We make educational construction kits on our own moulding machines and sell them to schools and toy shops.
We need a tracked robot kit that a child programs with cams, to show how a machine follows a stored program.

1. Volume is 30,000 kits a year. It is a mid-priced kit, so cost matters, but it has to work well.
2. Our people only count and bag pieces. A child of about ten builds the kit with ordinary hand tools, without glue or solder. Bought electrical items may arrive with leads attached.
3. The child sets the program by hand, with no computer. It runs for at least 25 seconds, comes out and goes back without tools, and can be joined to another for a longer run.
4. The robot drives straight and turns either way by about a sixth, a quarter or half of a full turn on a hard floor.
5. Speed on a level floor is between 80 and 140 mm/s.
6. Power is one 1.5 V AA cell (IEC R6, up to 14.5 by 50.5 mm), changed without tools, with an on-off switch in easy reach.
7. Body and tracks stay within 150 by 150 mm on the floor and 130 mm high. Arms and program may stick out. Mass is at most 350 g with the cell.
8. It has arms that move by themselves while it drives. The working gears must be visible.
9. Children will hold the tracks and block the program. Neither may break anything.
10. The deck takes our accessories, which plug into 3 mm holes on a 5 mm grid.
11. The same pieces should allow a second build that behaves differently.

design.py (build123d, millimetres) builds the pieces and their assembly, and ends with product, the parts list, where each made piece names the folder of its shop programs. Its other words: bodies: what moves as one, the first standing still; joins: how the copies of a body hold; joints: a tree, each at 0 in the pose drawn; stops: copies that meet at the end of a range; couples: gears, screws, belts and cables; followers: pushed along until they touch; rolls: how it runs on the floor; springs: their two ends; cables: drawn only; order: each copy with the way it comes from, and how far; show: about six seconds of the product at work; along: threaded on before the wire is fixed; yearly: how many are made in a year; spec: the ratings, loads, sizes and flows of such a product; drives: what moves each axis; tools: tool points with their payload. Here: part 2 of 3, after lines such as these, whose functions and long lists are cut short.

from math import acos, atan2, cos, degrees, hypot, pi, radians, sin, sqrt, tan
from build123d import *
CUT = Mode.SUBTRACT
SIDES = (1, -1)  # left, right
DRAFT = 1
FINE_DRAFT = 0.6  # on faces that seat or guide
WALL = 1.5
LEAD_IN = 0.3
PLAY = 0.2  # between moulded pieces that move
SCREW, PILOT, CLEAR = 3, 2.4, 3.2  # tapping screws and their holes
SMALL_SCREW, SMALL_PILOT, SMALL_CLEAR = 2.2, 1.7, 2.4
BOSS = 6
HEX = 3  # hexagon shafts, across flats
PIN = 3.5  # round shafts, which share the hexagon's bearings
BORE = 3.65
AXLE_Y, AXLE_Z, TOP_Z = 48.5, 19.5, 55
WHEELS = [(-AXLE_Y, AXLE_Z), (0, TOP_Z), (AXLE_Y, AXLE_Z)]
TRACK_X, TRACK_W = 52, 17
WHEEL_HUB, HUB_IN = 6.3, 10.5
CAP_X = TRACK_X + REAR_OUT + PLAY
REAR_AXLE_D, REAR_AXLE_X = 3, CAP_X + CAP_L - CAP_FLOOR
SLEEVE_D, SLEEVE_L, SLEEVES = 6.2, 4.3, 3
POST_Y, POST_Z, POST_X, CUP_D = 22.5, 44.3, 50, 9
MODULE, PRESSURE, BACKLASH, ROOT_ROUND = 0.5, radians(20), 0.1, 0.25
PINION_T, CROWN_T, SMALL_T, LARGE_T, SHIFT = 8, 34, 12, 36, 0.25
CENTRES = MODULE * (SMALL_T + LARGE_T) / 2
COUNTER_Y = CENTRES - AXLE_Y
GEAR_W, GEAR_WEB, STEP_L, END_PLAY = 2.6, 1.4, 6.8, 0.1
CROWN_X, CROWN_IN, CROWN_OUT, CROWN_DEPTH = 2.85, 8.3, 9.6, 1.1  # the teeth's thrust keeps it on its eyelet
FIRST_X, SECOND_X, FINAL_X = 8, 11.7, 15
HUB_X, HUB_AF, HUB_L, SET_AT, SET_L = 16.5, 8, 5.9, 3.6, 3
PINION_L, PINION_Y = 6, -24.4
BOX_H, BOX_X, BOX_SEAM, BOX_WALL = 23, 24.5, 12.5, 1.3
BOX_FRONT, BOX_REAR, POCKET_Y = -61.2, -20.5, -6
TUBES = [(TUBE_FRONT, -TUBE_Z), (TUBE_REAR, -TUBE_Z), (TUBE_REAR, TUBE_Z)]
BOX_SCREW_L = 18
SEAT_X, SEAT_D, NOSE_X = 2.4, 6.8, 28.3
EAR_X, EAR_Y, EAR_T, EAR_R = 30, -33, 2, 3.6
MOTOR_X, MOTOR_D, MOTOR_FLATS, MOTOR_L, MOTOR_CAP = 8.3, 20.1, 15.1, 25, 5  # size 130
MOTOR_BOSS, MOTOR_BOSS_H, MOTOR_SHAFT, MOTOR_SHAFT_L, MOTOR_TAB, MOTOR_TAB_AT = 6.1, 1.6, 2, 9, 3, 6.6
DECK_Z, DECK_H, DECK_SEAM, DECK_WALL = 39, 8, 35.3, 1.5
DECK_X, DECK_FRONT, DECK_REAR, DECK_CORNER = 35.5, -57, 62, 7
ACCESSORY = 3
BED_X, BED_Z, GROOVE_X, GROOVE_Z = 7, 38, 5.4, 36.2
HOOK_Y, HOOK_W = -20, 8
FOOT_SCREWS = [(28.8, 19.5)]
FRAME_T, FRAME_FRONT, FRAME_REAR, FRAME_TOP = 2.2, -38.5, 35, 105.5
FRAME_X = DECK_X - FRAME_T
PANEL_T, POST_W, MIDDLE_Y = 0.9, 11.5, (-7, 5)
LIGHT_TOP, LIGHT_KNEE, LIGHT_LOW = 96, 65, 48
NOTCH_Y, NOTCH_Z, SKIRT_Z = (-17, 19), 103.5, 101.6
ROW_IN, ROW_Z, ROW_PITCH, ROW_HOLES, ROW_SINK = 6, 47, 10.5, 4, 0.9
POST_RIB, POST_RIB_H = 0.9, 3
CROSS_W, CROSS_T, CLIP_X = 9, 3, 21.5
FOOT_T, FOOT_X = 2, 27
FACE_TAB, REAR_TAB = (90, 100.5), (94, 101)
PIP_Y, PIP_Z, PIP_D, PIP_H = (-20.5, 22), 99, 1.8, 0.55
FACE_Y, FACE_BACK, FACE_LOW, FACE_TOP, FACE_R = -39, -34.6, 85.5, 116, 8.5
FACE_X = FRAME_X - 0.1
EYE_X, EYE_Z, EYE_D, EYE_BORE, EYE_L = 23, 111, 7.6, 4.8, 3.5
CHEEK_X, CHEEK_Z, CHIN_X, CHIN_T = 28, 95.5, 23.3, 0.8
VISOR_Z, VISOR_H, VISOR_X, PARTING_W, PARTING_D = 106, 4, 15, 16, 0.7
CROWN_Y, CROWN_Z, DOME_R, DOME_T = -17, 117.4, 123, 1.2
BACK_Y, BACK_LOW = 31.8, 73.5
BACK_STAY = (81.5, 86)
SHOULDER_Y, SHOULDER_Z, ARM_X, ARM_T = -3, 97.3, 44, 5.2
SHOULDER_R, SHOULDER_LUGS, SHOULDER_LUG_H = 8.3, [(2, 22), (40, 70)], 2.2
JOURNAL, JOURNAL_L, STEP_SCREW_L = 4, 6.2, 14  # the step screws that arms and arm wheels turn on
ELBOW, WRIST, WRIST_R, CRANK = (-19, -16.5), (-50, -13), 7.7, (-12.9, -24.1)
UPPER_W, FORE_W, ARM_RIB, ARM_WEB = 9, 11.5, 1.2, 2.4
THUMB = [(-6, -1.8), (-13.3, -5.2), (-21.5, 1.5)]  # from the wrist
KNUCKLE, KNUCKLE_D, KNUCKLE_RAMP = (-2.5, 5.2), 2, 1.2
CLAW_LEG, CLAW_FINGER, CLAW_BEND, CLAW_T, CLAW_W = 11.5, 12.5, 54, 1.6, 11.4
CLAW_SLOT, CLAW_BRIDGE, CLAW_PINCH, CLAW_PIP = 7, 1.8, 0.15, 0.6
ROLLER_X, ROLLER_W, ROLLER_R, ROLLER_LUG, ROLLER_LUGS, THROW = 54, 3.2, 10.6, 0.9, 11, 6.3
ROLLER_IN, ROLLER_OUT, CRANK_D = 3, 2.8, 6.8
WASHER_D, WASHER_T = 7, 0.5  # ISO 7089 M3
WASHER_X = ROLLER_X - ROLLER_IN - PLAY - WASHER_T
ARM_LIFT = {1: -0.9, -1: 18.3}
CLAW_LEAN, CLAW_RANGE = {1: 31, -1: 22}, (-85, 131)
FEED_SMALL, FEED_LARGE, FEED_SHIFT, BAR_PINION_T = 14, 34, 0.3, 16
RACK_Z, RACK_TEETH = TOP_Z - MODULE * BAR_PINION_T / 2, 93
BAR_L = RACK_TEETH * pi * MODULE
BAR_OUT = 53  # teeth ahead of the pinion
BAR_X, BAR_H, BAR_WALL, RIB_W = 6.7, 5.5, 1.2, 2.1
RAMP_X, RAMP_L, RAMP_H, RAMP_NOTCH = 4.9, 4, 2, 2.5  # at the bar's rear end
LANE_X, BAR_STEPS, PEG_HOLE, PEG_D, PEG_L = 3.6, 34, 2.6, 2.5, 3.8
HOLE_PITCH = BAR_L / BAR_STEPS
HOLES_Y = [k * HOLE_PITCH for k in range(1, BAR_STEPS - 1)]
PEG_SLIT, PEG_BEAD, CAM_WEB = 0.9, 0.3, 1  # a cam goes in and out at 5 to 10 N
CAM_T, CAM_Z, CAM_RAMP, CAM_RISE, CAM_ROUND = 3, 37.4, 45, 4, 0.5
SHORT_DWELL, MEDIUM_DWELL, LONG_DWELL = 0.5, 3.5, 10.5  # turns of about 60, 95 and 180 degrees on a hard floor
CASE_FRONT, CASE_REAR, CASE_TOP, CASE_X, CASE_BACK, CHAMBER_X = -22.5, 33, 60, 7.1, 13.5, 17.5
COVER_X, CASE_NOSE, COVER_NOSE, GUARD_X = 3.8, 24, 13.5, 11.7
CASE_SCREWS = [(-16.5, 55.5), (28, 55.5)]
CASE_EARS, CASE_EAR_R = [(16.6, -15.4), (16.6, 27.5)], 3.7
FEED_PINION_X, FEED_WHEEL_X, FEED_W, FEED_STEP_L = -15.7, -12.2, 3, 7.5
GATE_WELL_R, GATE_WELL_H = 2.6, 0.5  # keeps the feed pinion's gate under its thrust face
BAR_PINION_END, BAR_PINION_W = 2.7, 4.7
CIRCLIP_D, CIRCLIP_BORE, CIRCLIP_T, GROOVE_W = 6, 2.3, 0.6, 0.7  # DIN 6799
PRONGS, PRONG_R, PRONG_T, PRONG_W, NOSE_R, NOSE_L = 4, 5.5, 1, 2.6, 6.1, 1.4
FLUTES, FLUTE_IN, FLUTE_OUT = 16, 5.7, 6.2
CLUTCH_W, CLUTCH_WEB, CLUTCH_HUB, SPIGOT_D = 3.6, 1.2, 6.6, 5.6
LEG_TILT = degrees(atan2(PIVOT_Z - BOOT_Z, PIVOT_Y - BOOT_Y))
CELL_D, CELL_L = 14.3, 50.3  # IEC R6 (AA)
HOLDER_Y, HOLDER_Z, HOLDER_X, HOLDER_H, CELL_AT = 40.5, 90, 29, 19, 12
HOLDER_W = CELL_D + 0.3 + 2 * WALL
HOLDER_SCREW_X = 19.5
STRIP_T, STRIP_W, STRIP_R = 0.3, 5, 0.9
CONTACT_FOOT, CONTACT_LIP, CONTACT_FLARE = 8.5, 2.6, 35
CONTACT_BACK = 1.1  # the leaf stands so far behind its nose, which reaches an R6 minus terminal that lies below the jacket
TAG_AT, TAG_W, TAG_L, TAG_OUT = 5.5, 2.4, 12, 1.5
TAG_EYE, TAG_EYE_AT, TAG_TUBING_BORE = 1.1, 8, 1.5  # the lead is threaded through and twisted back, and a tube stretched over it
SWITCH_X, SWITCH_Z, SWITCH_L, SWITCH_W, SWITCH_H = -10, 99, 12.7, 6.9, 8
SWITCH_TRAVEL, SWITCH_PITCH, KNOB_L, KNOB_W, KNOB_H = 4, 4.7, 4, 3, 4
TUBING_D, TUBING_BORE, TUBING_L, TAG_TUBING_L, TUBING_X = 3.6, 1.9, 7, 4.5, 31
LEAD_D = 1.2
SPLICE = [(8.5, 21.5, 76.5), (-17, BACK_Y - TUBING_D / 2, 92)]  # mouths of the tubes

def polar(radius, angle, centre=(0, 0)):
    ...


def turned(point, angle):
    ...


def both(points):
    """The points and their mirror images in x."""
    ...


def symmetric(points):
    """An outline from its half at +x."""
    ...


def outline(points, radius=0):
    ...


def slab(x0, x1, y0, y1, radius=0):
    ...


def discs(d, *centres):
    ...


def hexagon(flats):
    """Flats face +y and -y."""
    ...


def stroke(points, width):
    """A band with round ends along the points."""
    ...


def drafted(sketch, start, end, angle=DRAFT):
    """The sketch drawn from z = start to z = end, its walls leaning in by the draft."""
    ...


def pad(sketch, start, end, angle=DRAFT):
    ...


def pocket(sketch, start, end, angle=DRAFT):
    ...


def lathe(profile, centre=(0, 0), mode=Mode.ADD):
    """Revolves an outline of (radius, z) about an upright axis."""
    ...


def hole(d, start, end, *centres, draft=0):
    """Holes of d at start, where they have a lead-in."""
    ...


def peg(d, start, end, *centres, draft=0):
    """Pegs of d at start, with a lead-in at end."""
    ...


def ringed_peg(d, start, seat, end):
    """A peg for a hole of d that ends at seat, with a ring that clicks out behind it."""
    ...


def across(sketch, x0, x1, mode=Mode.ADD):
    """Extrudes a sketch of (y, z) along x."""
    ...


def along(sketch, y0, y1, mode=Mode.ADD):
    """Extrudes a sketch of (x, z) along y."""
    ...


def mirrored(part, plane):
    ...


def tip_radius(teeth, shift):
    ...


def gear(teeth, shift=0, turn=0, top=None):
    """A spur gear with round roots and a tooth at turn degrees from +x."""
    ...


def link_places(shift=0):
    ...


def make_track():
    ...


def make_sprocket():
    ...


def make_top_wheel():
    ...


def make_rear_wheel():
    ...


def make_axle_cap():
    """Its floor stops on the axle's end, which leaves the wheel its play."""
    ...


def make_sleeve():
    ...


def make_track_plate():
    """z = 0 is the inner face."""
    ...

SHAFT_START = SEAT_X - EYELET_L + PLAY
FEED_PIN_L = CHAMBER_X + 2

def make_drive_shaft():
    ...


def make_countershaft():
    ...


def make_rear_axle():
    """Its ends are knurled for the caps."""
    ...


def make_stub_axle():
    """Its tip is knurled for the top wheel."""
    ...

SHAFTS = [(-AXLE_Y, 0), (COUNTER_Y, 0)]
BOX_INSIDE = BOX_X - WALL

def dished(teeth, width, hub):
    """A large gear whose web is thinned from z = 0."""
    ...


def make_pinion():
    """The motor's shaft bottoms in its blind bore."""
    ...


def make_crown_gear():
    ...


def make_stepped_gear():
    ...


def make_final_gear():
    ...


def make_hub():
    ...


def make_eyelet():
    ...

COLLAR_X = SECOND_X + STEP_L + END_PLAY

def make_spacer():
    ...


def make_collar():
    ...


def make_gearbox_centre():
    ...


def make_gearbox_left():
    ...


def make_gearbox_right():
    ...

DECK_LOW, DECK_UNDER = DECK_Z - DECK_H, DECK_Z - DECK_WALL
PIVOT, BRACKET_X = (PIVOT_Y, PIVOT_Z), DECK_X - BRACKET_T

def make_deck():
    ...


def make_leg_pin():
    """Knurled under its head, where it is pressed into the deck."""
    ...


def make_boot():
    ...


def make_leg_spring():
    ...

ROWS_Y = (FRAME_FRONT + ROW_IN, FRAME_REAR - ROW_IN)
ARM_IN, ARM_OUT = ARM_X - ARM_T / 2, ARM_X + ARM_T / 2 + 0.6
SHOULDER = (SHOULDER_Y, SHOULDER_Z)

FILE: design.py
def make_left_frame():
    front, rear, posts = FRAME_FRONT + POST_W, FRAME_REAR - POST_W, both([(POST_Y, POST_Z)])
    inner, hub_end = FRAME_X - PANEL_T, TRACK_X - HUB_IN - PLAY
    rows = [(y, ROW_Z + k * ROW_PITCH) for y in ROWS_Y for k in range(ROW_HOLES)]
    with BuildSketch() as lights:
        for edge, middle, way in ((front, MIDDLE_Y[0], 1), (rear, MIDDLE_Y[1], -1)):
            add(outline([(edge, LIGHT_LOW), (edge + 3 * way, LIGHT_LOW), (middle, LIGHT_KNEE), (middle, LIGHT_TOP), (edge, LIGHT_TOP)], 0.8))
    with BuildPart() as foot:
        plan = [(ROWS_Y[0] - 2.8, FRAME_X), (ROWS_Y[0] - 2.5, FOOT_X + 3), (ROWS_Y[0] + 2, FOOT_X), (12, FOOT_X), (15, FOOT_X - 1.2), (24, FOOT_X - 1.2), (ROWS_Y[1] + 2.5, FOOT_X + 3), (ROWS_Y[1] + 2.8, FRAME_X)]
        along(outline(plan), DECK_Z, DECK_Z + FOOT_T + 1)
        add(drafted(slab(FRAME_FRONT, FRAME_REAR, DECK_Z, DECK_Z + FOOT_T + 0.04), FRAME_X, FOOT_X - 2, FINE_DRAFT), mode=Mode.INTERSECT)
        for x, y in FOOT_SCREWS:  # slots, open inward
            along(discs(CLEAR, (y, x)), DECK_Z, DECK_Z + FOOT_T + 1, CUT)
            along(outline([(y - CLEAR / 2, x), (y + CLEAR / 2, x), (y + 1.8, x - 4), (y - 1.8, x - 4)]), DECK_Z, DECK_Z + FOOT_T + 1, CUT)
    with BuildPart() as frame:
        hook = (HOOK_Y - HOOK_W / 2, HOOK_Y + HOOK_W / 2)
        edge = [(FRAME_FRONT, DECK_Z), (hook[0], DECK_Z), (hook[0], DECK_SEAM + 0.1), (hook[1], DECK_SEAM + 0.1), (hook[1], DECK_Z), (FRAME_REAR, DECK_Z), (FRAME_REAR, FRAME_TOP),
                (NOTCH_Y[1] + 0.7, FRAME_TOP), (NOTCH_Y[1], NOTCH_Z), (NOTCH_Y[0], NOTCH_Z), (NOTCH_Y[0] - 0.7, FRAME_TOP), (FRAME_FRONT, FRAME_TOP)]
        pad(outline(edge), FRAME_X, DECK_X)
        chamfer(frame.faces().sort_by(Axis.Z)[-1].edges(), LEAD_IN)
        pad(slab(front - 0.8, rear + 0.8, DECK_Z, LIGHT_TOP - 1), FRAME_X, inner)
        pocket(lights.sketch, inner, DECK_X, 2)
        for y in (FRAME_FRONT, FRAME_REAR - 1.2):  # edge ribs, which keep the cross members square
            pad(slab(y, y + 1.2, DECK_Z, BACK_LOW + 10), FRAME_X, FRAME_X - 0.9)
        for y, z in rows[:ROW_HOLES]:  # the front rib is notched beside each hole
            pocket(slab(FRAME_FRONT - 1, y, z - CLEAR / 2, z + CLEAR / 2), FRAME_X - 1, FRAME_X)
        pad(slab(front - POST_RIB, front - 0.02, DECK_Z + 1, LIGHT_TOP - 2), FRAME_X, FRAME_X - POST_RIB_H, FINE_DRAFT)  # flange of the front post
        for y in (BACK_Y - 1.5, BACK_Y + WALL + 0.1):  # a groove stays the rear panel against a thumb on the switch
            pad(slab(y, y + 1.4, *BACK_STAY), FRAME_X, FRAME_X - 1.3)
        add(foot.part)
        pad(slab(*hook, DECK_SEAM + 0.1, DECK_UNDER - 0.05), FRAME_X, FRAME_X - 2.8, 2)
        hole(ACCESSORY, FRAME_X, DECK_X, *rows)
        pocket(discs(ACCESSORY + 0.5, *rows), DECK_X, DECK_X - ROW_SINK)
        pocket(slab(FACE_BACK - WALL - 0.1, FACE_BACK + 0.1, FACE_TAB[0] - 0.1, FACE_TAB[1] + 0.1), FRAME_X, DECK_X, 0)
        pocket(slab(BACK_Y - 0.1, BACK_Y + WALL + 0.1, REAR_TAB[0] - 0.1, REAR_TAB[1] + 0.1), FRAME_X, DECK_X, 0)
        pocket(discs(PIP_D, *[(y, PIP_Z) for y in PIP_Y], (BACK_Y + WALL / 2, REAR_TAB[0] - 2.5)), FRAME_X, DECK_X, 0)
        pad(discs(BOSS + 0.4, *posts), DECK_X, POST_X, FINE_DRAFT + 0.2)
        hole(PILOT, POST_X, DECK_X, *posts, draft=FINE_DRAFT)
        pad(discs(7.6, WHEELS[1]), DECK_X, hub_end)  # bearing of the top wheel
        pocket(discs(9, WHEELS[1]), inner, FRAME_X + PLAY, 5)
        hole(BORE + 0.15, FRAME_X + PLAY, hub_end, WHEELS[1], draft=FINE_DRAFT)
        pad(discs(7.8, SHOULDER), DECK_X, ARM_IN - PLAY)
        hole(PILOT, ARM_IN - PLAY, inner, SHOULDER, draft=FINE_DRAFT)
    return frame.part


def make_right_frame():
    return mirrored(make_left_frame(), Plane.XY)


def make_cross_member():
    """z = 0 is the top of the bar and the axis of its pegs."""
    half = CROSS_W / 2
    with BuildPart() as member:
        pad(slab(-FRAME_X, FRAME_X, -half, half), 0, -CROSS_T)
        for s in SIDES:
            pad(slab(s * (FRAME_X - WALL), s * FRAME_X, -half, half), 0, CROSS_T)
            pocket(slab(s * 3, s * (CLIP_X - 4), WALL - half, half - WALL, 1), 0, -WALL)
            pocket(slab(s * (CLIP_X + 4), s * (FRAME_X - 2.5), WALL - half, half - WALL, 1), 0, -WALL)
            with Locations(Rot(0, 90 * s, 0)):
                with BuildPart(mode=Mode.PRIVATE) as end:
                    ringed_peg(ACCESSORY, FRAME_X - 0.5, DECK_X - ROW_SINK, DECK_X)
                add(end.part)
        hole(ACCESSORY, 0, -CROSS_T, (-CLIP_X, 0), (0, 0), (CLIP_X, 0))
    return member.part


def make_lead_clip():
    """y is up from the cross member."""
    with BuildPart() as clip:
        pad(slab(-2.7, 2.7, 0, 3, 0.4), -1.5, 1.5, 0)
        pocket(slab(-1.4, 1.4, 0.8, 2.2), -1.5, 1.5, 0)
        pad(outline(symmetric([(1.8, 2.8), (1.8, 6.2), (2.2, 6.5), (1.6, 7.6)])), -1.2, 1.2, 0)
        pocket(stroke([(0, 4.4), (0, 8)], LEAD_D + 0.2), -1.2, 1.2, 0)
        with BuildPart(mode=Mode.PRIVATE) as stem:
            ringed_peg(ACCESSORY, -0.3, CROSS_T, 5.8)
        add(stem.part.rotate(Axis.X, 90))
    return clip.part


def head_section(inset, low):
    """The head across: x and height."""
    with BuildSketch() as shape:
        add(slab(inset - FACE_X, FACE_X - inset, low, FACE_TOP - inset))
        fillet(shape.vertices().group_by(Axis.Y)[-1], FACE_R - inset)
    return shape.sketch


def make_face_panel():
    """y is up, z forward from the centre of the robot."""
    back, front, eyes = -FACE_BACK, -FACE_Y, both([(EYE_X, EYE_Z)])
    with BuildPart() as face:
        pad(head_section(0, FACE_LOW), back, front)
        chamfer(face.faces().sort_by(Axis.Z)[-1].edges(), LEAD_IN)
        pocket(head_section(WALL, FACE_LOW + WALL), back, front - WALL)
        pad(slab(0.5 - FACE_X, FACE_X - 0.5, FACE_LOW + 0.5, VISOR_Z - 0.3), front, front + 0.15, 30)
        along(outline(symmetric([(CHIN_X + 0.6, front - 0.4), (CHIN_X - 1.3, front + CHIN_T)])), FACE_LOW + 0.2, VISOR_Z - 0.2)
        for eye in eyes:
            lathe([(0, front), (EYE_D / 2, front), (EYE_D / 2 - 0.1, front + EYE_L - 0.5), (EYE_D / 2 - 0.5, front + EYE_L), (0, front + EYE_L)], eye)
        pocket(discs(EYE_BORE, *eyes), front + EYE_L, front - WALL)
        pocket(outline(symmetric([(VISOR_X + 0.3, VISOR_Z), (VISOR_X - 1.4, VISOR_Z + VISOR_H)]), 0.6), front, front - WALL)
        pocket(discs(ACCESSORY, *both([(CHEEK_X, CHEEK_Z)])), front + 1, front - WALL)
        pocket(outline(symmetric([(PARTING_W / 2, FACE_TOP - PARTING_D), (PARTING_W / 2 + 1.5, FACE_TOP + 1)])), front, back)
        for s in SIDES:  # tabs for the frames' slots
            pad(slab(s * (FACE_X - 1), s * (DECK_X - 0.5), *FACE_TAB), back, back + WALL)
    return face.part


def dome(inset):
    """The roof's vault: the head's section swept on an arc."""
    x, top, low = FACE_X + 0.2 - inset, CROWN_Z - inset, FRAME_TOP - 12
    with BuildSketch() as section:
        add(outline(symmetric([(x + 0.3, low), (x - 0.3, top)])))
        fillet(section.vertices().group_by(Axis.Y)[-1], FACE_R - inset)
    axis = Axis((0, CROWN_Y, CROWN_Z - DOME_R), (1, 0, 0))
    with BuildPart() as vault:
        revolve((Plane.XZ.offset(-CROWN_Y) * section.sketch).rotate(axis, -32), axis, 46)
    return vault.part


ROOF_FRONT, ROOF_TAB_X = FACE_BACK + 0.15, FRAME_X - 0.02


def make_roof():
    start, brim = ROOF_FRONT, FRAME_TOP + WALL
    outer, inner, half = dome(0), dome(DOME_T), PARTING_W / 2 + 0.3
    scoop = [(start - 1, FACE_TOP - PARTING_D - 0.1), (start + 12, CROWN_Z + 0.2), (start - 1, CROWN_Z + 0.2)]
    with BuildPart() as room:
        add(inner)
        add(drafted(slab(-DECK_X, DECK_X, FRAME_FRONT, FRAME_REAR - 7), FRAME_TOP, CROWN_Z + 1), mode=Mode.INTERSECT)
        pad(slab(WALL - 24, 24 - WALL, 20, FRAME_REAR - WALL), FRAME_TOP, brim + 1)
        across(outline([(y, z - DOME_T) for y, z in scoop]), -half - DOME_T, half + DOME_T, CUT)
    with BuildPart() as pip:
        lathe([(0, ROOF_TAB_X - 0.3), (PIP_D / 2, ROOF_TAB_X - 0.3), (PIP_D / 2, ROOF_TAB_X), (0.2, FRAME_X + PIP_H), (0, FRAME_X + PIP_H)])
    with BuildPart() as tabs:  # their conical pips click into the frames, and out again at a pull on the skirt
        for y in PIP_Y:
            pad(slab(ROOF_TAB_X - 1.1, ROOF_TAB_X, y - 2, y + 2), FRAME_TOP + 0.3, PIP_Z - 1.5, FINE_DRAFT)
            add(Location((0, y, PIP_Z), (0, 90, 0)) * pip.part)
        mirror(about=Plane.YZ)
    with BuildPart() as roof:
        add(outer)
        add(drafted(slab(-DECK_X, DECK_X, start, FRAME_REAR), FRAME_TOP, CROWN_Z + 1), mode=Mode.INTERSECT)
        pad(outline(symmetric([(FRAME_X + 0.4, start), (FRAME_X + 0.4, FRAME_FRONT), (DECK_X, FRAME_FRONT), (DECK_X, FRAME_REAR)])), FRAME_TOP, brim, 12)
        pad(slab(-24, 24, 20, FRAME_REAR - 0.4, 1), FRAME_TOP, brim + 2.5, 8)  # rear ridge
        for s in SIDES:
            skirt = slab(s * (FRAME_X + 0.8), s * (DECK_X + 1.4), NOTCH_Y[0], NOTCH_Y[1], 0.6)
            pad(skirt, FRAME_TOP, brim + 0.3, 10)
            pad(skirt, FRAME_TOP, NOTCH_Z + 0.1, 2)
            pad(slab(s * DECK_X, s * (DECK_X + 1.4), *NOTCH_Y, 0.6), FRAME_TOP, SKIRT_Z, 2)  # its lip ties the frames together
            pad(slab(s * 28, s * 31, 30.5, 33.5, 0.8), brim, brim + 1, 10)
        add(room.part, mode=CUT)
        across(outline(scoop), -half, half, CUT)
        add(tabs.part)
    return roof.part


# Rear panel and cell holder: x to the robot's right, y up, z to the rear

HOLDER_SCREWS = both([(HOLDER_SCREW_X, 0)])


def make_rear_panel():
    posts = [(x, HOLDER_Z) for x, _ in HOLDER_SCREWS]
    with BuildPart() as panel:
        pad(slab(2 - FRAME_X, FRAME_X - 2, BACK_LOW, FRAME_TOP - 0.2, 2.5), BACK_Y, BACK_Y + WALL)
        pad(slab(-FACE_X, FACE_X, BACK_STAY[0], REAR_TAB[1] + 2), BACK_Y, BACK_Y + WALL)
        pad(slab(0.5 - DECK_X, DECK_X - 0.5, *REAR_TAB), BACK_Y, BACK_Y + WALL)
        pad(discs(5, *posts), BACK_Y + WALL, HOLDER_Y)
        for x, z in posts:
            pad(slab(x - 0.55, x + 0.55, z - 7, z + 7), BACK_Y + WALL, HOLDER_Y)
        x, _, z = SPLICE[1]
        for s in SIDES:  # jaws that squeeze a splice's tube
            pad(slab(s * (TUBING_D / 2 - 0.25) - x, s * (TUBING_D / 2 + 0.95) - x, z - TUBING_L + 1, z - 1), BACK_Y, BACK_Y - 3)
        hole(SMALL_PILOT, HOLDER_Y, BACK_Y + WALL, *posts, draft=FINE_DRAFT)
        pocket(stroke([(0, HOLDER_Z + 6), (-SWITCH_X + 3, HOLDER_Z + 6)], 6), BACK_Y, BACK_Y + WALL, 0)  # for the leads
    return panel.part


def catch(at, way, height):
    """Section of a barb on a wall's face, leaning the given way, with its lead-in."""
    return outline([(at - way * 0.3, height), (at + way * 0.5, height), (at + way * 0.5, height + 0.4), (at - way * 0.3, height + 1.6)])


CELL_CATCH, CELL_CATCH_W, CELL_BARB_W, CELL_BARB_AT, CELL_GAP, CELL_SLIT = -7, 13, 6, CELL_AT + 4, 12, 1.2
SWITCH_SEAT = (-SWITCH_X - SWITCH_L / 2 - 0.05, -SWITCH_X + SWITCH_L / 2 + 0.05)
SWITCH_CATCH = (SWITCH_Z - HOLDER_Z + 3, SWITCH_Z - HOLDER_Z + SWITCH_H - 0.3)


def holder_windows():
    """Openings under the barbs, through which the mould forms them."""
    inner, windows = HOLDER_W / 2 - WALL, []
    for s, x in zip(SIDES, SWITCH_SEAT):
        windows += drafted(slab(CELL_CATCH - CELL_BARB_W / 2 - 0.3, CELL_CATCH + CELL_BARB_W / 2 + 0.3, s * (inner - 2.7), s * (inner + 0.32)), 0, CELL_BARB_AT, FINE_DRAFT)
        windows += drafted(slab(x - s * 0.22, x + s * 2, SWITCH_CATCH[0] + 0.4, SWITCH_CATCH[1] - 0.4), 0, WALL + SWITCH_W + 0.05, FINE_DRAFT)
    return windows


def make_cell_holder():
    half, low, (left, right) = HOLDER_W / 2, SWITCH_Z - HOLDER_Z, SWITCH_SEAT
    inner, top = half - WALL, low + SWITCH_H
    grip = (CELL_CATCH - CELL_CATCH_W / 2, CELL_CATCH + CELL_CATCH_W / 2)
    with BuildSketch() as end:
        add(slab(-half - 1, half + 1, 0, HOLDER_H))
        fillet(end.vertices().group_by(Axis.Y)[-1], 6)
    with BuildPart() as holder:
        pad(slab(-HOLDER_X, HOLDER_X, -low, low, 1.5), 0, HOLDER_H, FINE_DRAFT)
        across(end.sketch, -HOLDER_X, HOLDER_X, Mode.INTERSECT)
        pocket(slab(WALL - HOLDER_X, HOLDER_X - WALL, -inner - 0.15, inner + 0.15), HOLDER_H, WALL, FINE_DRAFT)
        for x0, x1 in ((4 - HOLDER_X, grip[0]), (grip[1], HOLDER_X - 4)):  # low sides leave two fingers standing
            along(outline([(x0 + 0.3, SWITCH_W), (x1 - 0.3, SWITCH_W), (x1, HOLDER_H), (x0, HOLDER_H)]), -half - 1, half + 1, CUT)
        for s in SIDES:  # slits free the fingers down to the floor; their barbs close over the thinnest cell
            for x0, x1 in ((grip[0] - CELL_SLIT, grip[0]), (grip[1], grip[1] + CELL_SLIT)):
                pocket(slab(x0, x1, s * (inner - 0.5), s * (half + 1)), HOLDER_H, WALL, FINE_DRAFT)
            barb = [(inner + 0.7, 0), (CELL_GAP / 2, 0), (CELL_GAP / 2, 0.4), (inner + 0.2, 2.4), (inner + 0.7, 1.8)]
            across(outline([(s * y, CELL_BARB_AT + z) for y, z in barb]), CELL_CATCH - CELL_BARB_W / 2, CELL_CATCH + CELL_BARB_W / 2)
        for x in (grip[0] - CELL_SLIT - 0.8, 2):  # saddles
            pad(slab(x - 0.6, x + 0.6, 1 - half, half - 1), WALL, SWITCH_W - 0.5)
        across(discs(CELL_D, (0, CELL_AT)), -HOLDER_SCREW_X, HOLDER_SCREW_X, CUT)
        for s in SIDES:  # slots for the contacts' tags
            y = s * (STRIP_W / 2 + TAG_OUT)
            pocket(slab(s * (HOLDER_X - 2), s * (HOLDER_X + 1), y - 1, y + 1), HOLDER_H, WALL + TAG_AT - 1.5)
        pocket(discs(SMALL_CLEAR, *HOLDER_SCREWS), 0, WALL, 0)
        pad(slab(left - WALL, right + WALL, half - 0.5, top + 1.2), 0, WALL)  # the switch's seat
        pad(slab(left + 1, right - 1, top + 0.03, top + 1.2), WALL, WALL + 1.5)
        for x, way in ((left, 1), (right, -1)):
            pad(slab(x - way * 2.5, x, half - 0.5, low + 2), 0, SWITCH_W - 0.2, FINE_DRAFT)  # takes the push on the knob
            pad(slab(x - way * 1.3, x, *SWITCH_CATCH), WALL, WALL + SWITCH_W + 1.7, FINE_DRAFT)
            along(catch(x, way, WALL + SWITCH_W + 0.05), SWITCH_CATCH[0] + 0.6, SWITCH_CATCH[1] - 0.6)
        pocket(slab(left + 0.7, right - 0.7, inner - 0.5, low + 0.5), HOLDER_H, WALL, FINE_DRAFT)
        pocket(slab(left + 0.9, right - 0.9, inner - 3.2, inner - 0.6), WALL, 0, 0)  # for the leads
        add(holder_windows(), mode=CUT)
    return holder.part


CONTACT_NOSE = CELL_AT - WALL  # on the cell's axis
CONTACT_RUN = (CONTACT_BACK - (2 * STRIP_R + STRIP_T) * (1 - cos(radians(CONTACT_FLARE)))) / sin(radians(CONTACT_FLARE))
CONTACT_H = CONTACT_NOSE - (2 * STRIP_R + STRIP_T) * sin(radians(CONTACT_FLARE)) - CONTACT_RUN * cos(radians(CONTACT_FLARE))


def make_contact():
    """The nose bears on the cell at x = 0; the foot lies under the cell, at -x."""
    t, r, half, back = STRIP_T, STRIP_R, STRIP_W / 2, CONTACT_BACK
    heel, knee, nose = (back - r, t + r), (back - r, CONTACT_H), (t + r, CONTACT_NOSE)
    lip = [polar(radius, 180 - CONTACT_FLARE, nose) for radius in (r, r + t)]
    with BuildSketch() as section:
        with BuildLine():
            Polyline((back - r, t), (-CONTACT_FOOT, t), (-CONTACT_FOOT, 0), (back - r, 0))
            for at_knee, at_nose in ((r, r + t), (r + t, r)):
                CenterArc(heel, at_knee, -90, 90)
                Line(polar(at_knee, 0, heel), polar(at_knee, 0, knee))
                CenterArc(knee, at_knee, 0, CONTACT_FLARE)
                Line(polar(at_knee, CONTACT_FLARE, knee), polar(at_nose, 180 + CONTACT_FLARE, nose))
                CenterArc(nose, at_nose, 180 + CONTACT_FLARE, -2 * CONTACT_FLARE)
            Polyline(lip[0], *[polar(CONTACT_LIP, 90 - CONTACT_FLARE, p) for p in lip], lip[1])
        make_face()
    root, start = half + TAG_OUT + t / 2 - t - r, back + t + r
    with BuildSketch() as tag:
        with BuildLine():
            Polyline((back + t, root), (back + t, 0), (back, 0), (back, root))
            CenterArc((start, root), r + t, 90, 90)
            Polyline((start, root + r + t), (TAG_L, root + r + t), (TAG_L, root + r), (start, root + r))
            CenterArc((start, root), r, 90, 90)
        make_face()
    with BuildPart() as contact:
        along(section.sketch, -half, half)
        pad(tag.sketch, TAG_AT - TAG_W / 2, TAG_AT + TAG_W / 2, 0)
        pocket(discs(SMALL_CLEAR, (HOLDER_SCREW_X - CELL_L / 2, 0)), 0, t, 0)
        along(discs(TAG_EYE, (TAG_EYE_AT, TAG_AT)), half, half + 2 * TAG_OUT, CUT)
    return contact.part


# Arms: x to the rear, y up, z outward, from the shoulder


def at_wrist(point):
    return WRIST[0] + point[0], WRIST[1] + point[1]


def make_left_arm():
    half, boss_end = ARM_T / 2, WASHER_X - ARM_X
    upper = degrees(atan2(ELBOW[1], ELBOW[0]))
    with BuildSketch() as plan:
        add(discs(2 * SHOULDER_R))
        add(stroke([(0, 0), ELBOW], UPPER_W))
        add(stroke([ELBOW, WRIST], FORE_W))
        add(stroke([ELBOW, CRANK], CRANK_D))
        add(discs(2 * WRIST_R, WRIST))
        add(stroke([at_wrist(p) for p in THUMB], 2))
        add(stroke([at_wrist(p) for p in THUMB[:2]], 2.5))
    with BuildSketch() as lugs:  # on the shoulder's rim
        add([outline([(0, 0), *[polar(2 * SHOULDER_R, angle) for angle in span]]) for span in SHOULDER_LUGS])
        add(discs(2 * SHOULDER_R - 0.2), mode=Mode.INTERSECT)
        add(discs(2 * (SHOULDER_R - ARM_RIB) + 0.1), mode=CUT)
    with BuildSketch() as flute:
        add(stroke([ELBOW, WRIST], FORE_W - 2 * ARM_RIB))
        add(discs(2 * (WRIST_R - ARM_RIB), WRIST))
        add(outline([at_wrist(p) for p in [(-9, -6), (-3, -3.5), (-2.5, 1.5), (1.5, 3), (1.5, 9), (-9, 9)]]), mode=CUT)
    with BuildSketch() as band:
        add(stroke([ELBOW, WRIST], FORE_W / 2))
        add(discs(WRIST_R, WRIST))
    with BuildPart() as ramps:  # they spread the claw's legs as it is clipped on
        along(outline([(WRIST_R - KNUCKLE_RAMP, half), (WRIST_R + KNUCKLE_RAMP, half - 2 * CLAW_PIP - 0.2), (WRIST_R + KNUCKLE_RAMP, half)]), -2, 2)
        mirror(about=Plane.XY)
    with BuildPart() as arm:
        pad(plan.sketch, 0, half)
        pad(plan.sketch, 0, -half)
        add(Location(WRIST, degrees(atan2(KNUCKLE[1], KNUCKLE[0]))) * ramps.part, mode=CUT)
        for s in SIDES:
            pocket(flute.sketch, s * half, s * ARM_WEB / 2)
            pad(band.sketch, s * ARM_WEB / 2, s * (half - 0.7), 20)
        pocket(discs(2 * (SHOULDER_R - ARM_RIB)), half, -half + WALL)
        pad(lugs.sketch, half, half + SHOULDER_LUG_H, 0)
        pad(discs(7.2), -half + WALL, ARM_OUT - ARM_X)
        hole(JOURNAL + 0.25, -half, ARM_OUT - ARM_X, draft=FINE_DRAFT)
        pocket(discs(2.2, *[polar(r, upper) for r in (10.5, 15, 19)]), half, -half + WALL)
        pocket(discs(3.6, WRIST), half, -half)
        pocket(discs(KNUCKLE_D, at_wrist(KNUCKLE), at_wrist((-5.4, -2.2))), -half, half, 0)
        pad(discs(CRANK_D - 0.3, CRANK), half, boss_end)
        hole(PILOT, boss_end, -half, CRANK, draft=FINE_DRAFT)
    return arm.part


def make_right_arm():
    return mirrored(make_left_arm(), Plane.XY)


CLAW_KNEE = polar(CLAW_LEG, -CLAW_BEND / 2)
CLAW_TIP = polar(CLAW_FINGER, CLAW_BEND / 2, CLAW_KNEE)


def make_claw():
    """x lies along the pivot; legs and fingers slope equally to either side of y."""
    gap, half, land = ARM_T / 2 + 0.1, CLAW_W / 2, ARM_T / 2 - CLAW_PINCH
    with BuildSketch() as plan:
        add(outline(symmetric([(half - 1.4, -2), (half - 0.6, 5), (half, CLAW_KNEE[0]), (half, CLAW_TIP[0] + CLAW_T / 2 + 0.02)])))
        add(slab(-gap, gap, -5, CLAW_SLOT, 1), mode=CUT)
        add(slab(-gap - 0.1, gap + 0.1, CLAW_SLOT + CLAW_BRIDGE, CLAW_TIP[0] + 5, 2), mode=CUT)
        fillet(plan.vertices().group_by(Axis.Y)[-1], 0.8)
    with BuildPart() as claw:
        across(stroke([(0, 0), CLAW_KNEE, CLAW_TIP], CLAW_T), -half - 1, half + 1)
        across(discs(3.4), -half - 1, half + 1)
        add(drafted(plan.sketch, -10, 10, 0), mode=Mode.INTERSECT)
        for s in SIDES:
            with BuildPart(mode=Mode.PRIVATE) as pip:
                lathe([(0, gap + 0.3), (1.65, gap + 0.3), (1.65, gap), (1.3, land), (0, land)])  # the sprung legs press these lands on the wrist
                peg(KNUCKLE_D - 0.1, gap, ARM_T / 2 - CLAW_PIP)
            add(pip.part.rotate(Axis.Y, 90 * s))
    return claw.part

def make_arm_wheel():
    """The crank pin's bore is the origin; the wheel's centre lies at +x."""
    centre, half = (THROW, 0), ROLLER_W / 2
    with BuildSketch() as plan:
        add(discs(2 * ROLLER_R, centre))
        for k in range(ROLLER_LUGS):
            angle = k * 360 / ROLLER_LUGS
            add(outline([polar(r, angle + a, centre) for r, a in ((ROLLER_R - 0.3, -8), (ROLLER_R + ROLLER_LUG, -4), (ROLLER_R + ROLLER_LUG, 4), (ROLLER_R - 0.3, 8))]))
        add(discs(2 * (ROLLER_R - 1.2), centre), mode=CUT)
        add(discs(5, centre))
        for angle in (60, 180, 300):
            add(stroke([centre, polar(ROLLER_R - 0.9, angle, centre)], 1.3))
        add(discs(CRANK_D))
        add(discs(PILOT, centre), mode=CUT)
    with BuildPart() as wheel:
        pad(plan.sketch, 0, half)
        pad(plan.sketch, 0, -half)
        pad(discs(CRANK_D - 0.2), half, ROLLER_OUT)
        pad(discs(CRANK_D - 0.2), -half, -ROLLER_IN)
        hole(JOURNAL + 0.25, -ROLLER_IN, ROLLER_OUT, draft=FINE_DRAFT)
    return wheel.part


# Program bar: y from its front end, z up from its underside

LEDGE_Z, SOCKET_Z = BAR_H - WALL, BAR_H + 1.4


def coupling(play):
    return outline(symmetric([(1 + play, 0.5), (1 + play, -1.6 + play), (2 + play, -1.6 + play), (2 + play, -4 - play)]))


def make_program_bar():
    pitch, line = pi * MODULE, RACK_Z - BED_Z
    tip, root = line + MODULE, line - 1.25 * MODULE
    gap = [(pitch / 4 + BACKLASH / 4 + (z - line) * tan(PRESSURE), z) for z in (root, tip + 0.1)]
    inside = BAR_X - BAR_WALL - LEDGE_Z * tan(radians(DRAFT))
    with BuildSketch() as gaps:
        with Locations(*[(k * pitch, 0) for k in range(RACK_TEETH + 1)]):
            add(outline(symmetric(gap)))
    with BuildPart() as bar:
        pad(slab(-BAR_X, BAR_X, 0, BAR_L), 0, BAR_H)
        fillet(bar.faces().sort_by(Axis.Z)[-1].edges().filter_by(Axis.Y), 0.4)
        pad(slab(-RIB_W / 2, RIB_W / 2, 0.1, BAR_L - 0.1), BAR_H, tip)
        across(gaps.sketch, -RIB_W, RIB_W, CUT)
        pocket(slab(BAR_WALL - BAR_X, BAR_X - BAR_WALL, -1, BAR_L + 1), 0, LEDGE_Z)
        hole(PEG_HOLE, LEDGE_Z, BAR_H, *both([(LANE_X, y) for y in HOLES_Y]))
        pad(coupling(0), LEDGE_Z, SOCKET_Z - 0.1, 0)  # tongue for the next bar
        pad(slab(-0.9, 0.9, -3.9, -1.8), LEDGE_Z, 1.5)
        with Locations((0, BAR_L)):  # its socket
            pocket(coupling(0.1), LEDGE_Z, SOCKET_Z, 0)
        for s in SIDES:  # a coupled bar is led onto the deck and under the feed case's rails
            across(outline([(BAR_L - RAMP_L, BAR_H), (BAR_L, BAR_H - RAMP_H), (BAR_L, BAR_H)]), s * RAMP_X, s * BAR_X, CUT)
            pocket(slab(s * RAMP_X, s * inside, BAR_L - RAMP_NOTCH, BAR_L), LEDGE_Z, BAR_H, 0)
        across(outline([(BAR_L - LEAD_IN, 0), (BAR_L, 0), (BAR_L, LEAD_IN)]), -BAR_X, BAR_X, CUT)
    return bar.part


def cam(pegs, dwell):
    """x along the bar from the cam's middle, y up from the ledge's underside. The pegs are a sliding fit. A slit through
    each end peg leaves its outer half on a sprung jaw, whose bead clicks out over the ledge."""
    low, end, slope = CAM_Z - BED_Z - LEDGE_Z, (pegs - 1) * HOLE_PITCH / 2, tan(radians(CAM_RAMP))
    reach, web = dwell / 2 + CAM_RISE / slope, CAM_WEB + PEG_SLIT / 2
    root = low + max(web, web * sqrt(1 + slope**2) + (end - dwell / 2) * slope)
    with BuildSketch() as profile:
        add(outline(symmetric([(dwell / 2, low), (reach, low + CAM_RISE), (reach, 0)])))
        fillet(profile.vertices().group_by(Axis.Y)[0], CAM_ROUND)
    with BuildPart() as stems:
        peg(PEG_D, -0.5, PEG_L, *[(k * HOLE_PITCH - end, 0) for k in range(pegs)])
        r = PEG_D / 2 - 0.03
        for s in SIDES:
            lathe([(0, WALL - 0.2), (r - 0.4, WALL - 0.2), (r, WALL + 0.3), (r, WALL + 0.5), (r - 0.45, WALL + 1.7), (0, WALL + 1.7)], (s * (end + PEG_BEAD + 0.03), 0))
    with BuildPart() as part:
        pad(profile.sketch, 0, CAM_T / 2)
        pad(profile.sketch, 0, -CAM_T / 2)
        add(stems.part.rotate(Axis.X, -90))
        for x in sorted({-end, end}):
            pocket(stroke([(x, root), (x, PEG_L)], PEG_SLIT), -CAM_T / 2, CAM_T / 2, 0)
    return part.part


def make_short_cam():
    return cam(1, SHORT_DWELL)


def make_medium_cam():
    return cam(2, MEDIUM_DWELL)


def make_long_cam():
    return cam(3, LONG_DWELL)


# Bar feed: x to the rear, y up, z to the robot's left

FEED_SHAFTS = [(0, TOP_Z), (CENTRES, TOP_Z)]
FEED_ROOM = tip_radius(FEED_LARGE, -FEED_SHIFT) + 0.55
RAIL_X, RAIL_Z = BAR_X - 1.3, BED_Z + BAR_H + PLAY
CHAMBER_FLOOR = WALL - CHAMBER_X + 0.1
BAR_PINION_L = BAR_PINION_END - FEED_WHEEL_X
PRONG_ROOT = BAR_PINION_L - BAR_PINION_W - CLUTCH_WEB
CASE_EAR_T = 1.6
TUBE_SEAM, CASE_SCREW_X = 2, 4


def case_outline(inset=0):
    with BuildSketch() as shape:
        add(slab(CASE_FRONT + inset, CASE_REAR - inset, DECK_Z + inset, CASE_TOP - inset))
        fillet(shape.vertices().group_by(Axis.Y)[-1], 4.5 - inset)
    return shape.sketch


def case_ears(side):
    with BuildPart() as ears:
        for x, y in CASE_EARS:
            along(discs(2 * CASE_EAR_R, (y, side * x)), DECK_Z, DECK_Z + 2)
            along(outline([(y - 5, side * CASE_X), (y + 5, side * CASE_X), (y + CASE_EAR_R, side * x), (y - CASE_EAR_R, side * x)]), DECK_Z, DECK_Z + 2)
            along(discs(CLEAR, (y, side * x)), DECK_Z, DECK_Z + 2, CUT)
        add(drafted(slab(CASE_FRONT, CASE_REAR + 1, DECK_Z, DECK_Z + CASE_EAR_T + 0.08), side * CASE_X, side * 21, FINE_DRAFT), mode=Mode.INTERSECT)
    return ears.part


def feed_room():
    return drafted(slab(-FEED_ROOM, CENTRES + FEED_ROOM, TOP_Z - FEED_ROOM, TOP_Z + FEED_ROOM, 2.5), -CASE_X, CHAMBER_FLOOR, FINE_DRAFT)


def make_feed_case():
    room, floor = FEED_ROOM, TOP_Z - FEED_ROOM
    with BuildSketch() as chamber:
        add(slab(-room - WALL, CENTRES + room + WALL, floor - WALL, TOP_Z + room + WALL))
        fillet(chamber.vertices().group_by(Axis.Y)[-1], 4)
    with BuildSketch() as coring:
        add(case_outline(WALL))
        add(chamber.sketch, mode=CUT)
    with BuildPart() as case:
        pad(case_outline(), -CASE_X, -CASE_BACK, FINE_DRAFT)
        pocket(coring.sketch, -CASE_BACK, -CASE_X - WALL)
        pad(chamber.sketch, -CASE_X, -CHAMBER_X, FINE_DRAFT)
        add(feed_room(), mode=CUT)
        pocket(outline([(-15, CASE_TOP + 1), (7, CASE_TOP + 1), (11, TOP_Z + 12), (-15, TOP_Z + 12)]), -CHAMBER_X, -CASE_X, FINE_DRAFT)
        pocket(slab(0, CASE_REAR, CASE_TOP + 1.2, TOP_Z + 12), -CHAMBER_X, -GUARD_X, FINE_DRAFT)
        pad(slab(CASE_FRONT, CASE_REAR, RAIL_Z, floor - 0.1), -CASE_X, -RAIL_X, 0)  # holds the bar down
        add(case_ears(-1))
        pad(discs(BOSS + 0.2, *CASE_SCREWS), -CASE_X, TUBE_SEAM, FINE_DRAFT)
        hole(PILOT, TUBE_SEAM, -CASE_X + 0.5, *CASE_SCREWS, draft=FINE_DRAFT)
        pad(discs(BOSS, FEED_SHAFTS[0]), -CHAMBER_X, -CASE_NOSE)
        pad(discs(BOSS, FEED_SHAFTS[1]), -CHAMBER_X, -CHAMBER_X - 2.8)
        hole(BORE + 0.15, CHAMBER_FLOOR, -CASE_NOSE, FEED_SHAFTS[0], draft=FINE_DRAFT)
        hole(PIN + 0.05, CHAMBER_FLOOR, -CHAMBER_X - 1.2, FEED_SHAFTS[1])
    return case.part


def make_feed_cover():
    step, peg_top = RAIL_X, BED_Z + LEDGE_Z + PEG_L + 2
    outer, thrust = CASE_X + WALL, FEED_PINION_X + FEED_STEP_L + PLAY
    with BuildSketch() as wall:
        add(case_outline())
        add(outline([(17, CASE_TOP - 3), (21, CASE_TOP + 4), (CASE_REAR - 1, CASE_TOP + 4), (CASE_REAR - 0.5, CASE_TOP - 3)], 1.5))
        add(slab(CASE_FRONT, CASE_REAR, DECK_Z, peg_top), mode=CUT)
    with BuildPart() as cover:
        pad(wall.sketch, step, COVER_X)
        pad(slab(CASE_FRONT, CASE_REAR, RAIL_Z, peg_top + WALL), CASE_X, step, 0)  # holds the bar down
        pad(slab(CASE_FRONT, CASE_REAR, DECK_Z, RAIL_Z + WALL), CASE_X, outer)
        for y in (CASE_FRONT, CASE_REAR - WALL):  # gussets
            with BuildPart(mode=Mode.PRIVATE) as gusset:
                across(outline([(DECK_Z, CASE_X), (DECK_Z + 0.1, CASE_BACK), (DECK_Z + 2.3, CASE_BACK), (CASE_TOP - 4.6, step), (RAIL_Z + 1, step), (RAIL_Z + 1, CASE_X)]), y, y + WALL)
                add(drafted(slab(y, y + WALL, 0, CASE_TOP), step, CASE_BACK + 1), mode=Mode.INTERSECT)
            add(gusset.part)
        add(case_ears(1))
        pad(discs(BOSS + 0.1, *CASE_SCREWS), COVER_X, TUBE_SEAM)
        pad(discs(BOSS + 2.2, *CASE_SCREWS), COVER_X, TUBE_SEAM + 0.5)
        pocket(discs(BOSS, *CASE_SCREWS), step, CASE_SCREW_X)
        pocket(discs(CLEAR, *CASE_SCREWS), TUBE_SEAM, CASE_SCREW_X, FINE_DRAFT)
        pad(discs(BOSS, FEED_SHAFTS[0]), step, COVER_NOSE)
        pad(slab(-11, -5, CASE_TOP - 1.3, CASE_TOP - 0.1), step, step + 3)  # tab on the top edge
        hole(BORE + 0.15, COVER_X, COVER_NOSE - WALL, FEED_SHAFTS[0], draft=FINE_DRAFT)
        pocket(discs(2, FEED_SHAFTS[0]), COVER_NOSE - WALL, COVER_NOSE, 0)
        pad(discs(BOSS + 0.2, FEED_SHAFTS[1]), COVER_X, thrust)
        hole(PIN + 0.25, thrust, FEED_PIN_L - CHAMBER_X - 0.8, FEED_SHAFTS[1], draft=FINE_DRAFT)
        pocket(discs(3, FEED_SHAFTS[1]), step, FEED_PIN_L - CHAMBER_X + 0.6)
    return cover.part


def make_feed_pinion():
    """It slides on the hexagon, between the case's floor and the feed wheel."""
    width = FEED_WHEEL_X - FEED_PINION_X - END_PLAY
    with BuildPart() as pinion:
        pad(gear(FEED_SMALL, FEED_SHIFT), 0, width, 0)
        pocket(hexagon(HEX + PLAY / 2), 0, width, 0)
        pocket(discs(2 * GATE_WELL_R), 0, GATE_WELL_H)
        lathe([(0, GATE_WELL_H), (1.85, GATE_WELL_H), (1.35, GATE_WELL_H + 0.5), (0, GATE_WELL_H + 0.5)], mode=CUT)
    return pinion.part


def make_feed_gear():
    with BuildPart() as wheel:
        dished(FEED_LARGE, FEED_W, BOSS)
        pad(gear(FEED_SMALL, FEED_SHIFT), FEED_W, FEED_STEP_L, 0)
        hole(BORE, 0, FEED_STEP_L)
    return wheel.part


def ridge(tip, land):
    """Section of a clutch nose or flute that points along +x, with flanks at 45 degrees."""
    foot = PRONG_R - 0.1
    return outline([(y, x) for x, y in symmetric([(land / 2 + tip - foot, foot), (land / 2, tip)])])


def make_feed_wheel():
    with BuildSketch() as cup:
        add(discs(2 * FLUTE_IN))
        with PolarLocations(0, FLUTES):
            add(ridge(FLUTE_OUT, 0.25))
    with BuildPart() as wheel:
        pad(gear(FEED_LARGE, -FEED_SHIFT), 0, CLUTCH_W, 0)
        pocket(cup.sketch, CLUTCH_W, CLUTCH_WEB, 0)
        hole(SPIGOT_D + 0.1, CLUTCH_WEB, 0)
    return wheel.part


def make_bar_pinion():
    teeth, tip = BAR_PINION_L - BAR_PINION_W, CLUTCH_WEB + PLAY
    with BuildPart() as pinion:
        pad(discs(2 * PRONG_R), tip, teeth, FINE_DRAFT)
        pocket(discs(2 * (PRONG_R - PRONG_T)), tip, PRONG_ROOT, FINE_DRAFT)
        with PolarLocations(0, PRONGS):
            pocket(slab(PRONG_W / 2, 2 * PRONG_R, PRONG_W / 2, 2 * PRONG_R), tip, PRONG_ROOT, FINE_DRAFT)
            pad(ridge(NOSE_R, 0.3), tip, tip + NOSE_L, 0)
        pad(discs(CLUTCH_HUB), PRONG_ROOT, CLUTCH_WEB, FINE_DRAFT)
        peg(SPIGOT_D, CLUTCH_WEB, 0)
        pad(gear(BAR_PINION_T), teeth, BAR_PINION_L, 0)
        for end in (0, BAR_PINION_L):
            hole(BORE + 0.15, end, BAR_PINION_L / 2, draft=FINE_DRAFT)
    return pinion.part


# Bought parts


def tapping_screw(d, length, low_head=False):
    """Pan head with a cross recess."""
    r, head, high = d / 2, 0.95 * d, (0.6 if low_head else 0.83) * d
    with BuildPart() as screw:
        lathe([(0, -length), (0.1 * d, -length), (r, 0.8 * d - length), (r, 0), (head, 0), (head, high), (0, high)])
        fillet(screw.edges().group_by(Axis.Z)[-1], 0.45 * d)
        for wide, long in ((0.1, 0.45), (0.45, 0.1)):
            pocket(slab(-wide * d, wide * d, -long * d, long * d), high, high - 0.4 * d, 0)
    return screw.part


def make_step_screw():
    with BuildPart() as screw:
        add(tapping_screw(SCREW, STEP_SCREW_L, low_head=True))
        pad(discs(JOURNAL), 0, -JOURNAL_L, 0)
    return screw.part


def make_set_screw():
    with BuildPart() as screw:
        peg(3, 0, -SET_L)
        pocket(hexagon(1.5), 0, -1.2, 0)
    return screw.part


def make_washer():
    with BuildPart() as washer:
        pad(discs(WASHER_D), 0, WASHER_T, 0)
        pocket(discs(CLEAR), 0, WASHER_T, 0)
    return washer.part


def make_circlip():
    """Open toward -y."""
    with BuildPart() as clip:
        pad(discs(CIRCLIP_D), 0, CIRCLIP_T, 0)
        pocket(discs(CIRCLIP_BORE), 0, CIRCLIP_T, 0)
        pocket(slab(-0.97, 0.97, -CIRCLIP_D, 0), 0, CIRCLIP_T, 0)
    return clip.part


def motor_can(d):
    with BuildSketch() as shape:
        Circle(d / 2)
        Rectangle(d + 1, MOTOR_FLATS + d - MOTOR_D, mode=Mode.INTERSECT)
    return shape.sketch


def make_motor():
    with BuildPart() as motor:
        pad(motor_can(MOTOR_D), 0, MOTOR_CAP - MOTOR_L, 0)
        fillet(motor.faces().sort_by(Axis.Z)[-1].edges(), 0.9)
        pad(motor_can(MOTOR_D - 1), MOTOR_CAP - MOTOR_L, -MOTOR_L, 0)
        pad(discs(MOTOR_BOSS), -MOTOR_L - MOTOR_TAB / 2, MOTOR_BOSS_H, 0)
        pocket(discs(MOTOR_SHAFT + 0.04), MOTOR_BOSS_H, -MOTOR_BOSS_H - 1, 0)
        for s in SIDES:  # terminals
            pad(slab(s * MOTOR_TAB_AT - 0.2, s * MOTOR_TAB_AT + 0.2, -1, 1), -MOTOR_L, -MOTOR_L - MOTOR_TAB, 0)
    return motor.part


def make_motor_shaft():
    with BuildPart() as shaft:
        pad(discs(MOTOR_SHAFT), -MOTOR_BOSS_H - 0.9, MOTOR_SHAFT_L, 0)
        chamfer(shaft.edges().group_by(Axis.Z)[-1], 0.2)
    return shaft.part


def make_cell():
    with BuildPart() as cell:
        pad(discs(CELL_D), 0, CELL_L - 1.2, 0)
        chamfer(cell.edges().filter_by(GeomType.CIRCLE), 0.4)
        pad(discs(5.1), CELL_L - 1.2, CELL_L, 0)
    return cell.part


def make_switch():
    with BuildPart() as body:
        pad(slab(0.2 - SWITCH_L / 2, SWITCH_L / 2 - 0.2, 0.2 - SWITCH_W / 2, SWITCH_W / 2 - 0.2), 0, SWITCH_H, 0)
        pad(slab(-SWITCH_L / 2, SWITCH_L / 2, -SWITCH_W / 2, SWITCH_W / 2), 0.8, SWITCH_H, 0)
        run = (KNOB_L + SWITCH_TRAVEL) / 2 + 0.1
        pocket(slab(-run, run, -KNOB_W / 2 - 0.1, KNOB_W / 2 + 0.1), SWITCH_H, SWITCH_H - 1, 0)
        for k in (-1, 0, 1):
            pad(slab(k * SWITCH_PITCH - 0.6, k * SWITCH_PITCH + 0.6, -0.2, 0.2), 0, -3.2, 0)
    return body.part


def make_switch_knob():
    with BuildPart() as knob:
        pad(slab(-(SWITCH_TRAVEL + KNOB_L) / 2, (KNOB_L - SWITCH_TRAVEL) / 2, -KNOB_W / 2, KNOB_W / 2), SWITCH_H - 0.95, SWITCH_H + KNOB_H, 0)
    return knob.part


def make_tubing(length=TUBING_L, bore=TUBING_BORE):
    with BuildPart() as tubing:
        pad(discs(TUBING_D), 0, length, 0)
        pocket(discs(bore), 0, length, 0)
    return tubing.part


# Where the pieces stand


def side(s, x, y=0, z=0, turn=0):
    """On side s, the piece's z pointing outward; its x stands turn degrees up from the rear."""
    return Plane((s * x, y, z), x_dir=(0, cos(radians(turn)), sin(radians(turn))), z_dir=(s, 0, 0)).location


def profile(x=0, y=0, z=0, turn=0):
    """The piece's x to the rear, its y up, its z to the left."""
    return side(1, x, y, z, turn)


def rear(x=0, y=0, z=0):
    return Plane((x, y, z), x_dir=(-1, 0, 0), z_dir=(0, 1, 0)).location


def on_arm(s, point):
    y, z = turned(point, -ARM_LIFT[s])
    return SHOULDER_Y + y, SHOULDER_Z + z


def tooth_turn(wheel):
    """Where a sprocket's tooth points when it stands in one of the track's windows."""
    return next(normal for centre, normal in link_places() if centre == wheel)


def meshed(teeth, other_teeth, other_turn, toward=0):
    """The turn of a gear that lies toward that direction from another, so that its gaps take the other's teeth."""
    return toward + 180 + 180 / teeth - (other_turn - toward) * other_teeth / teeth


def motor_place(s):
    return Plane((s * MOTOR_X, BOX_REAR, AXLE_Z), x_dir=(0, 0, 1), z_dir=(0, -1, 0)).location


def cam_place(name):
    s, first, last = CAMS[name]
    return profile(s * LANE_X, BAR_FRONT + (HOLES_Y[first] + HOLES_Y[last]) / 2, BED_Z + LEDGE_Z)


def claw_place(s):
    pitch = 90 + CLAW_LEAN[s] - ARM_LIFT[s] + CLAW_BEND / 2
    return Location((s * ARM_X, *on_arm(s, at_wrist(KNUCKLE))), (pitch, 0, 0))


SPROCKET_TURN, TOP_TURN = tooth_turn(WHEELS[0]), tooth_turn(WHEELS[1])
HUB_TURN = {s: SPROCKET_TURN + 210 - 90 * s for s in SIDES}  # set screws upward
SECOND_TURN = meshed(SMALL_T, LARGE_T, SPROCKET_TURN)
FIRST_TURN = meshed(SMALL_T, LARGE_T, SECOND_TURN, 180)
CROWN_TURN = meshed(SMALL_T, LARGE_T, FIRST_TURN) - 180 / SMALL_T
ROTOR_TURN = -CROWN_TURN * CROWN_T / PINION_T
FEED_GEAR_TURN = meshed(FEED_LARGE, FEED_SMALL, TOP_TURN)
FEED_WHEEL_TURN = meshed(FEED_LARGE, FEED_SMALL, FEED_GEAR_TURN, 180)
BAR_FRONT = (radians(FEED_WHEEL_TURN % (360 / BAR_PINION_T)) * BAR_PINION_T / 2 - BAR_OUT * pi) * MODULE
LEG_PLACE = Location((0, *PIVOT), (LEG_TILT, 0, 0))
SWITCH_AT = (SWITCH_X, HOLDER_Y + WALL + SWITCH_W / 2, SWITCH_Z)
CONTACT_Y = HOLDER_Y + WALL
TAG_Y, TAG_Z = CONTACT_Y + TAG_AT, STRIP_W / 2 + TAG_OUT
# The program: side, first and last hole
CAMS = {"Short cam-1": (1, 0, 0), "Short cam-2": (1, 4, 4), "Short cam-3": (1, 8, 8), "Medium cam-1": (1, 11, 12), "Long cam-1": (-1, 14, 16)}

if __name__ == "__main__":
    track, sprocket, rear_wheel, cap, sleeve, plate = make_track(), make_sprocket(), make_rear_wheel(), make_axle_cap(), make_sleeve(), make_track_plate()
    pinion, crown, stepped, final, hub, eyelet = make_pinion(), make_crown_gear(), make_stepped_gear(), make_final_gear(), make_hub(), make_eyelet()
    spacer, collar, drive_shaft, countershaft, set_screw = make_spacer(), make_collar(), make_drive_shaft(), make_countershaft(), make_set_screw()
    motor, motor_shaft, boot, spring, member, clip = make_motor(), make_motor_shaft(), make_boot(), make_leg_spring(), make_cross_member(), make_lead_clip()
    claw, arm_wheel, step_screw, contact, tubing, tag_tubing = make_claw(), make_arm_wheel(), make_step_screw(), make_contact(), make_tubing(), make_tubing(TAG_TUBING_L, TAG_TUBING_BORE)
    short_cam, leg_pin, washer = make_short_cam(), make_leg_pin(), make_washer()
    screw, box_screw, case_screw, small_screw = tapping_screw(SCREW, 8), tapping_screw(SCREW, BOX_SCREW_L), tapping_screw(SCREW, 10), tapping_screw(SMALL_SCREW, 6.5)
    assembly = Compound(children=[
        Location() * make_deck(),  # Deck-1
        profile(z=AXLE_Z) * make_gearbox_centre(),  # Gearbox centre-1
        profile(z=AXLE_Z) * make_gearbox_left(),  # Gearbox left-1
        profile(z=AXLE_Z) * make_gearbox_right(),  # Gearbox right-1
        *[side(s, BOX_X, y, AXLE_Z + z) * box_screw for s in SIDES for y, z in TUBES],  # Gearbox screw
        *[side(-s, -SEAT_X, y, AXLE_Z) * eyelet for s in SIDES for y, _ in SHAFTS],  # Eyelet
        *[side(s, BOX_INSIDE, y, AXLE_Z) * eyelet for s in SIDES for y, _ in SHAFTS],  # Eyelet
        *[side(s, SHAFT_START, -AXLE_Y, AXLE_Z, SPROCKET_TURN) * drive_shaft for s in SIDES],  # Drive shaft
        *[side(s, SHAFT_START, COUNTER_Y, AXLE_Z) * countershaft for s in SIDES],  # Countershaft
        *[side(s, HUB_X, -AXLE_Y, AXLE_Z, HUB_TURN[s]) * hub for s in SIDES],  # Hub
        *[side(s, HUB_X, -AXLE_Y, AXLE_Z, HUB_TURN[s]) * Location((0, HEX / 2 + SET_L, SET_AT), (-90, 0, 0)) * set_screw for s in SIDES],  # Set screw
        *[side(s, FINAL_X, -AXLE_Y, AXLE_Z, SPROCKET_TURN) * final for s in SIDES],  # Final gear
        *[side(s, FIRST_X, -AXLE_Y, AXLE_Z, FIRST_TURN) * stepped for s in SIDES],  # Stepped gear
        *[side(s, SECOND_X, COUNTER_Y, AXLE_Z, SECOND_TURN) * stepped for s in SIDES],  # Stepped gear
        *[side(s, CROWN_X, COUNTER_Y, AXLE_Z, CROWN_TURN) * crown for s in SIDES],  # Crown gear
        *[side(s, CROWN_X, -AXLE_Y, AXLE_Z) * spacer for s in SIDES],  # Spacer
        *[side(s, COLLAR_X, COUNTER_Y, AXLE_Z) * collar for s in SIDES],  # Collar
        *[motor_place(s) * motor for s in SIDES],  # Motor
        *[motor_place(s) * motor_shaft for s in SIDES],  # Motor shaft
        *[motor_place(s) * Location((0, 0, BOX_REAR - PINION_Y), s * ROTOR_TURN) * pinion for s in SIDES],  # Pinion
        *[Location((s * EAR_X, EAR_Y, DECK_LOW - EAR_T - 0.14), (180, 0, 0)) * screw for s in SIDES],  # Screw
        *[side(s, NOSE_X + 0.1 + k * (SLEEVE_L + 0.03), -AXLE_Y, AXLE_Z, SPROCKET_TURN) * sleeve for s in SIDES for k in range(SLEEVES)],  # Sleeve
        *[side(s, TRACK_X, -AXLE_Y, AXLE_Z, SPROCKET_TURN) * sprocket for s in SIDES],  # Sprocket
        side(-1, TRACK_X, 0, TOP_Z, TOP_TURN) * sprocket,  # Sprocket-3
        side(1, TRACK_X, 0, TOP_Z, 40) * make_top_wheel(),  # Top wheel-1
        side(1, FRAME_X + PLAY / 2, 0, TOP_Z) * make_stub_axle(),  # Stub axle-1
        side(1, -REAR_AXLE_X, AXLE_Y, AXLE_Z) * make_rear_axle(),  # Rear axle-1
        *[side(s, TRACK_X, AXLE_Y, AXLE_Z) * rear_wheel for s in SIDES],  # Rear wheel
        *[side(s, CAP_X, AXLE_Y, AXLE_Z) * cap for s in SIDES],  # Axle cap
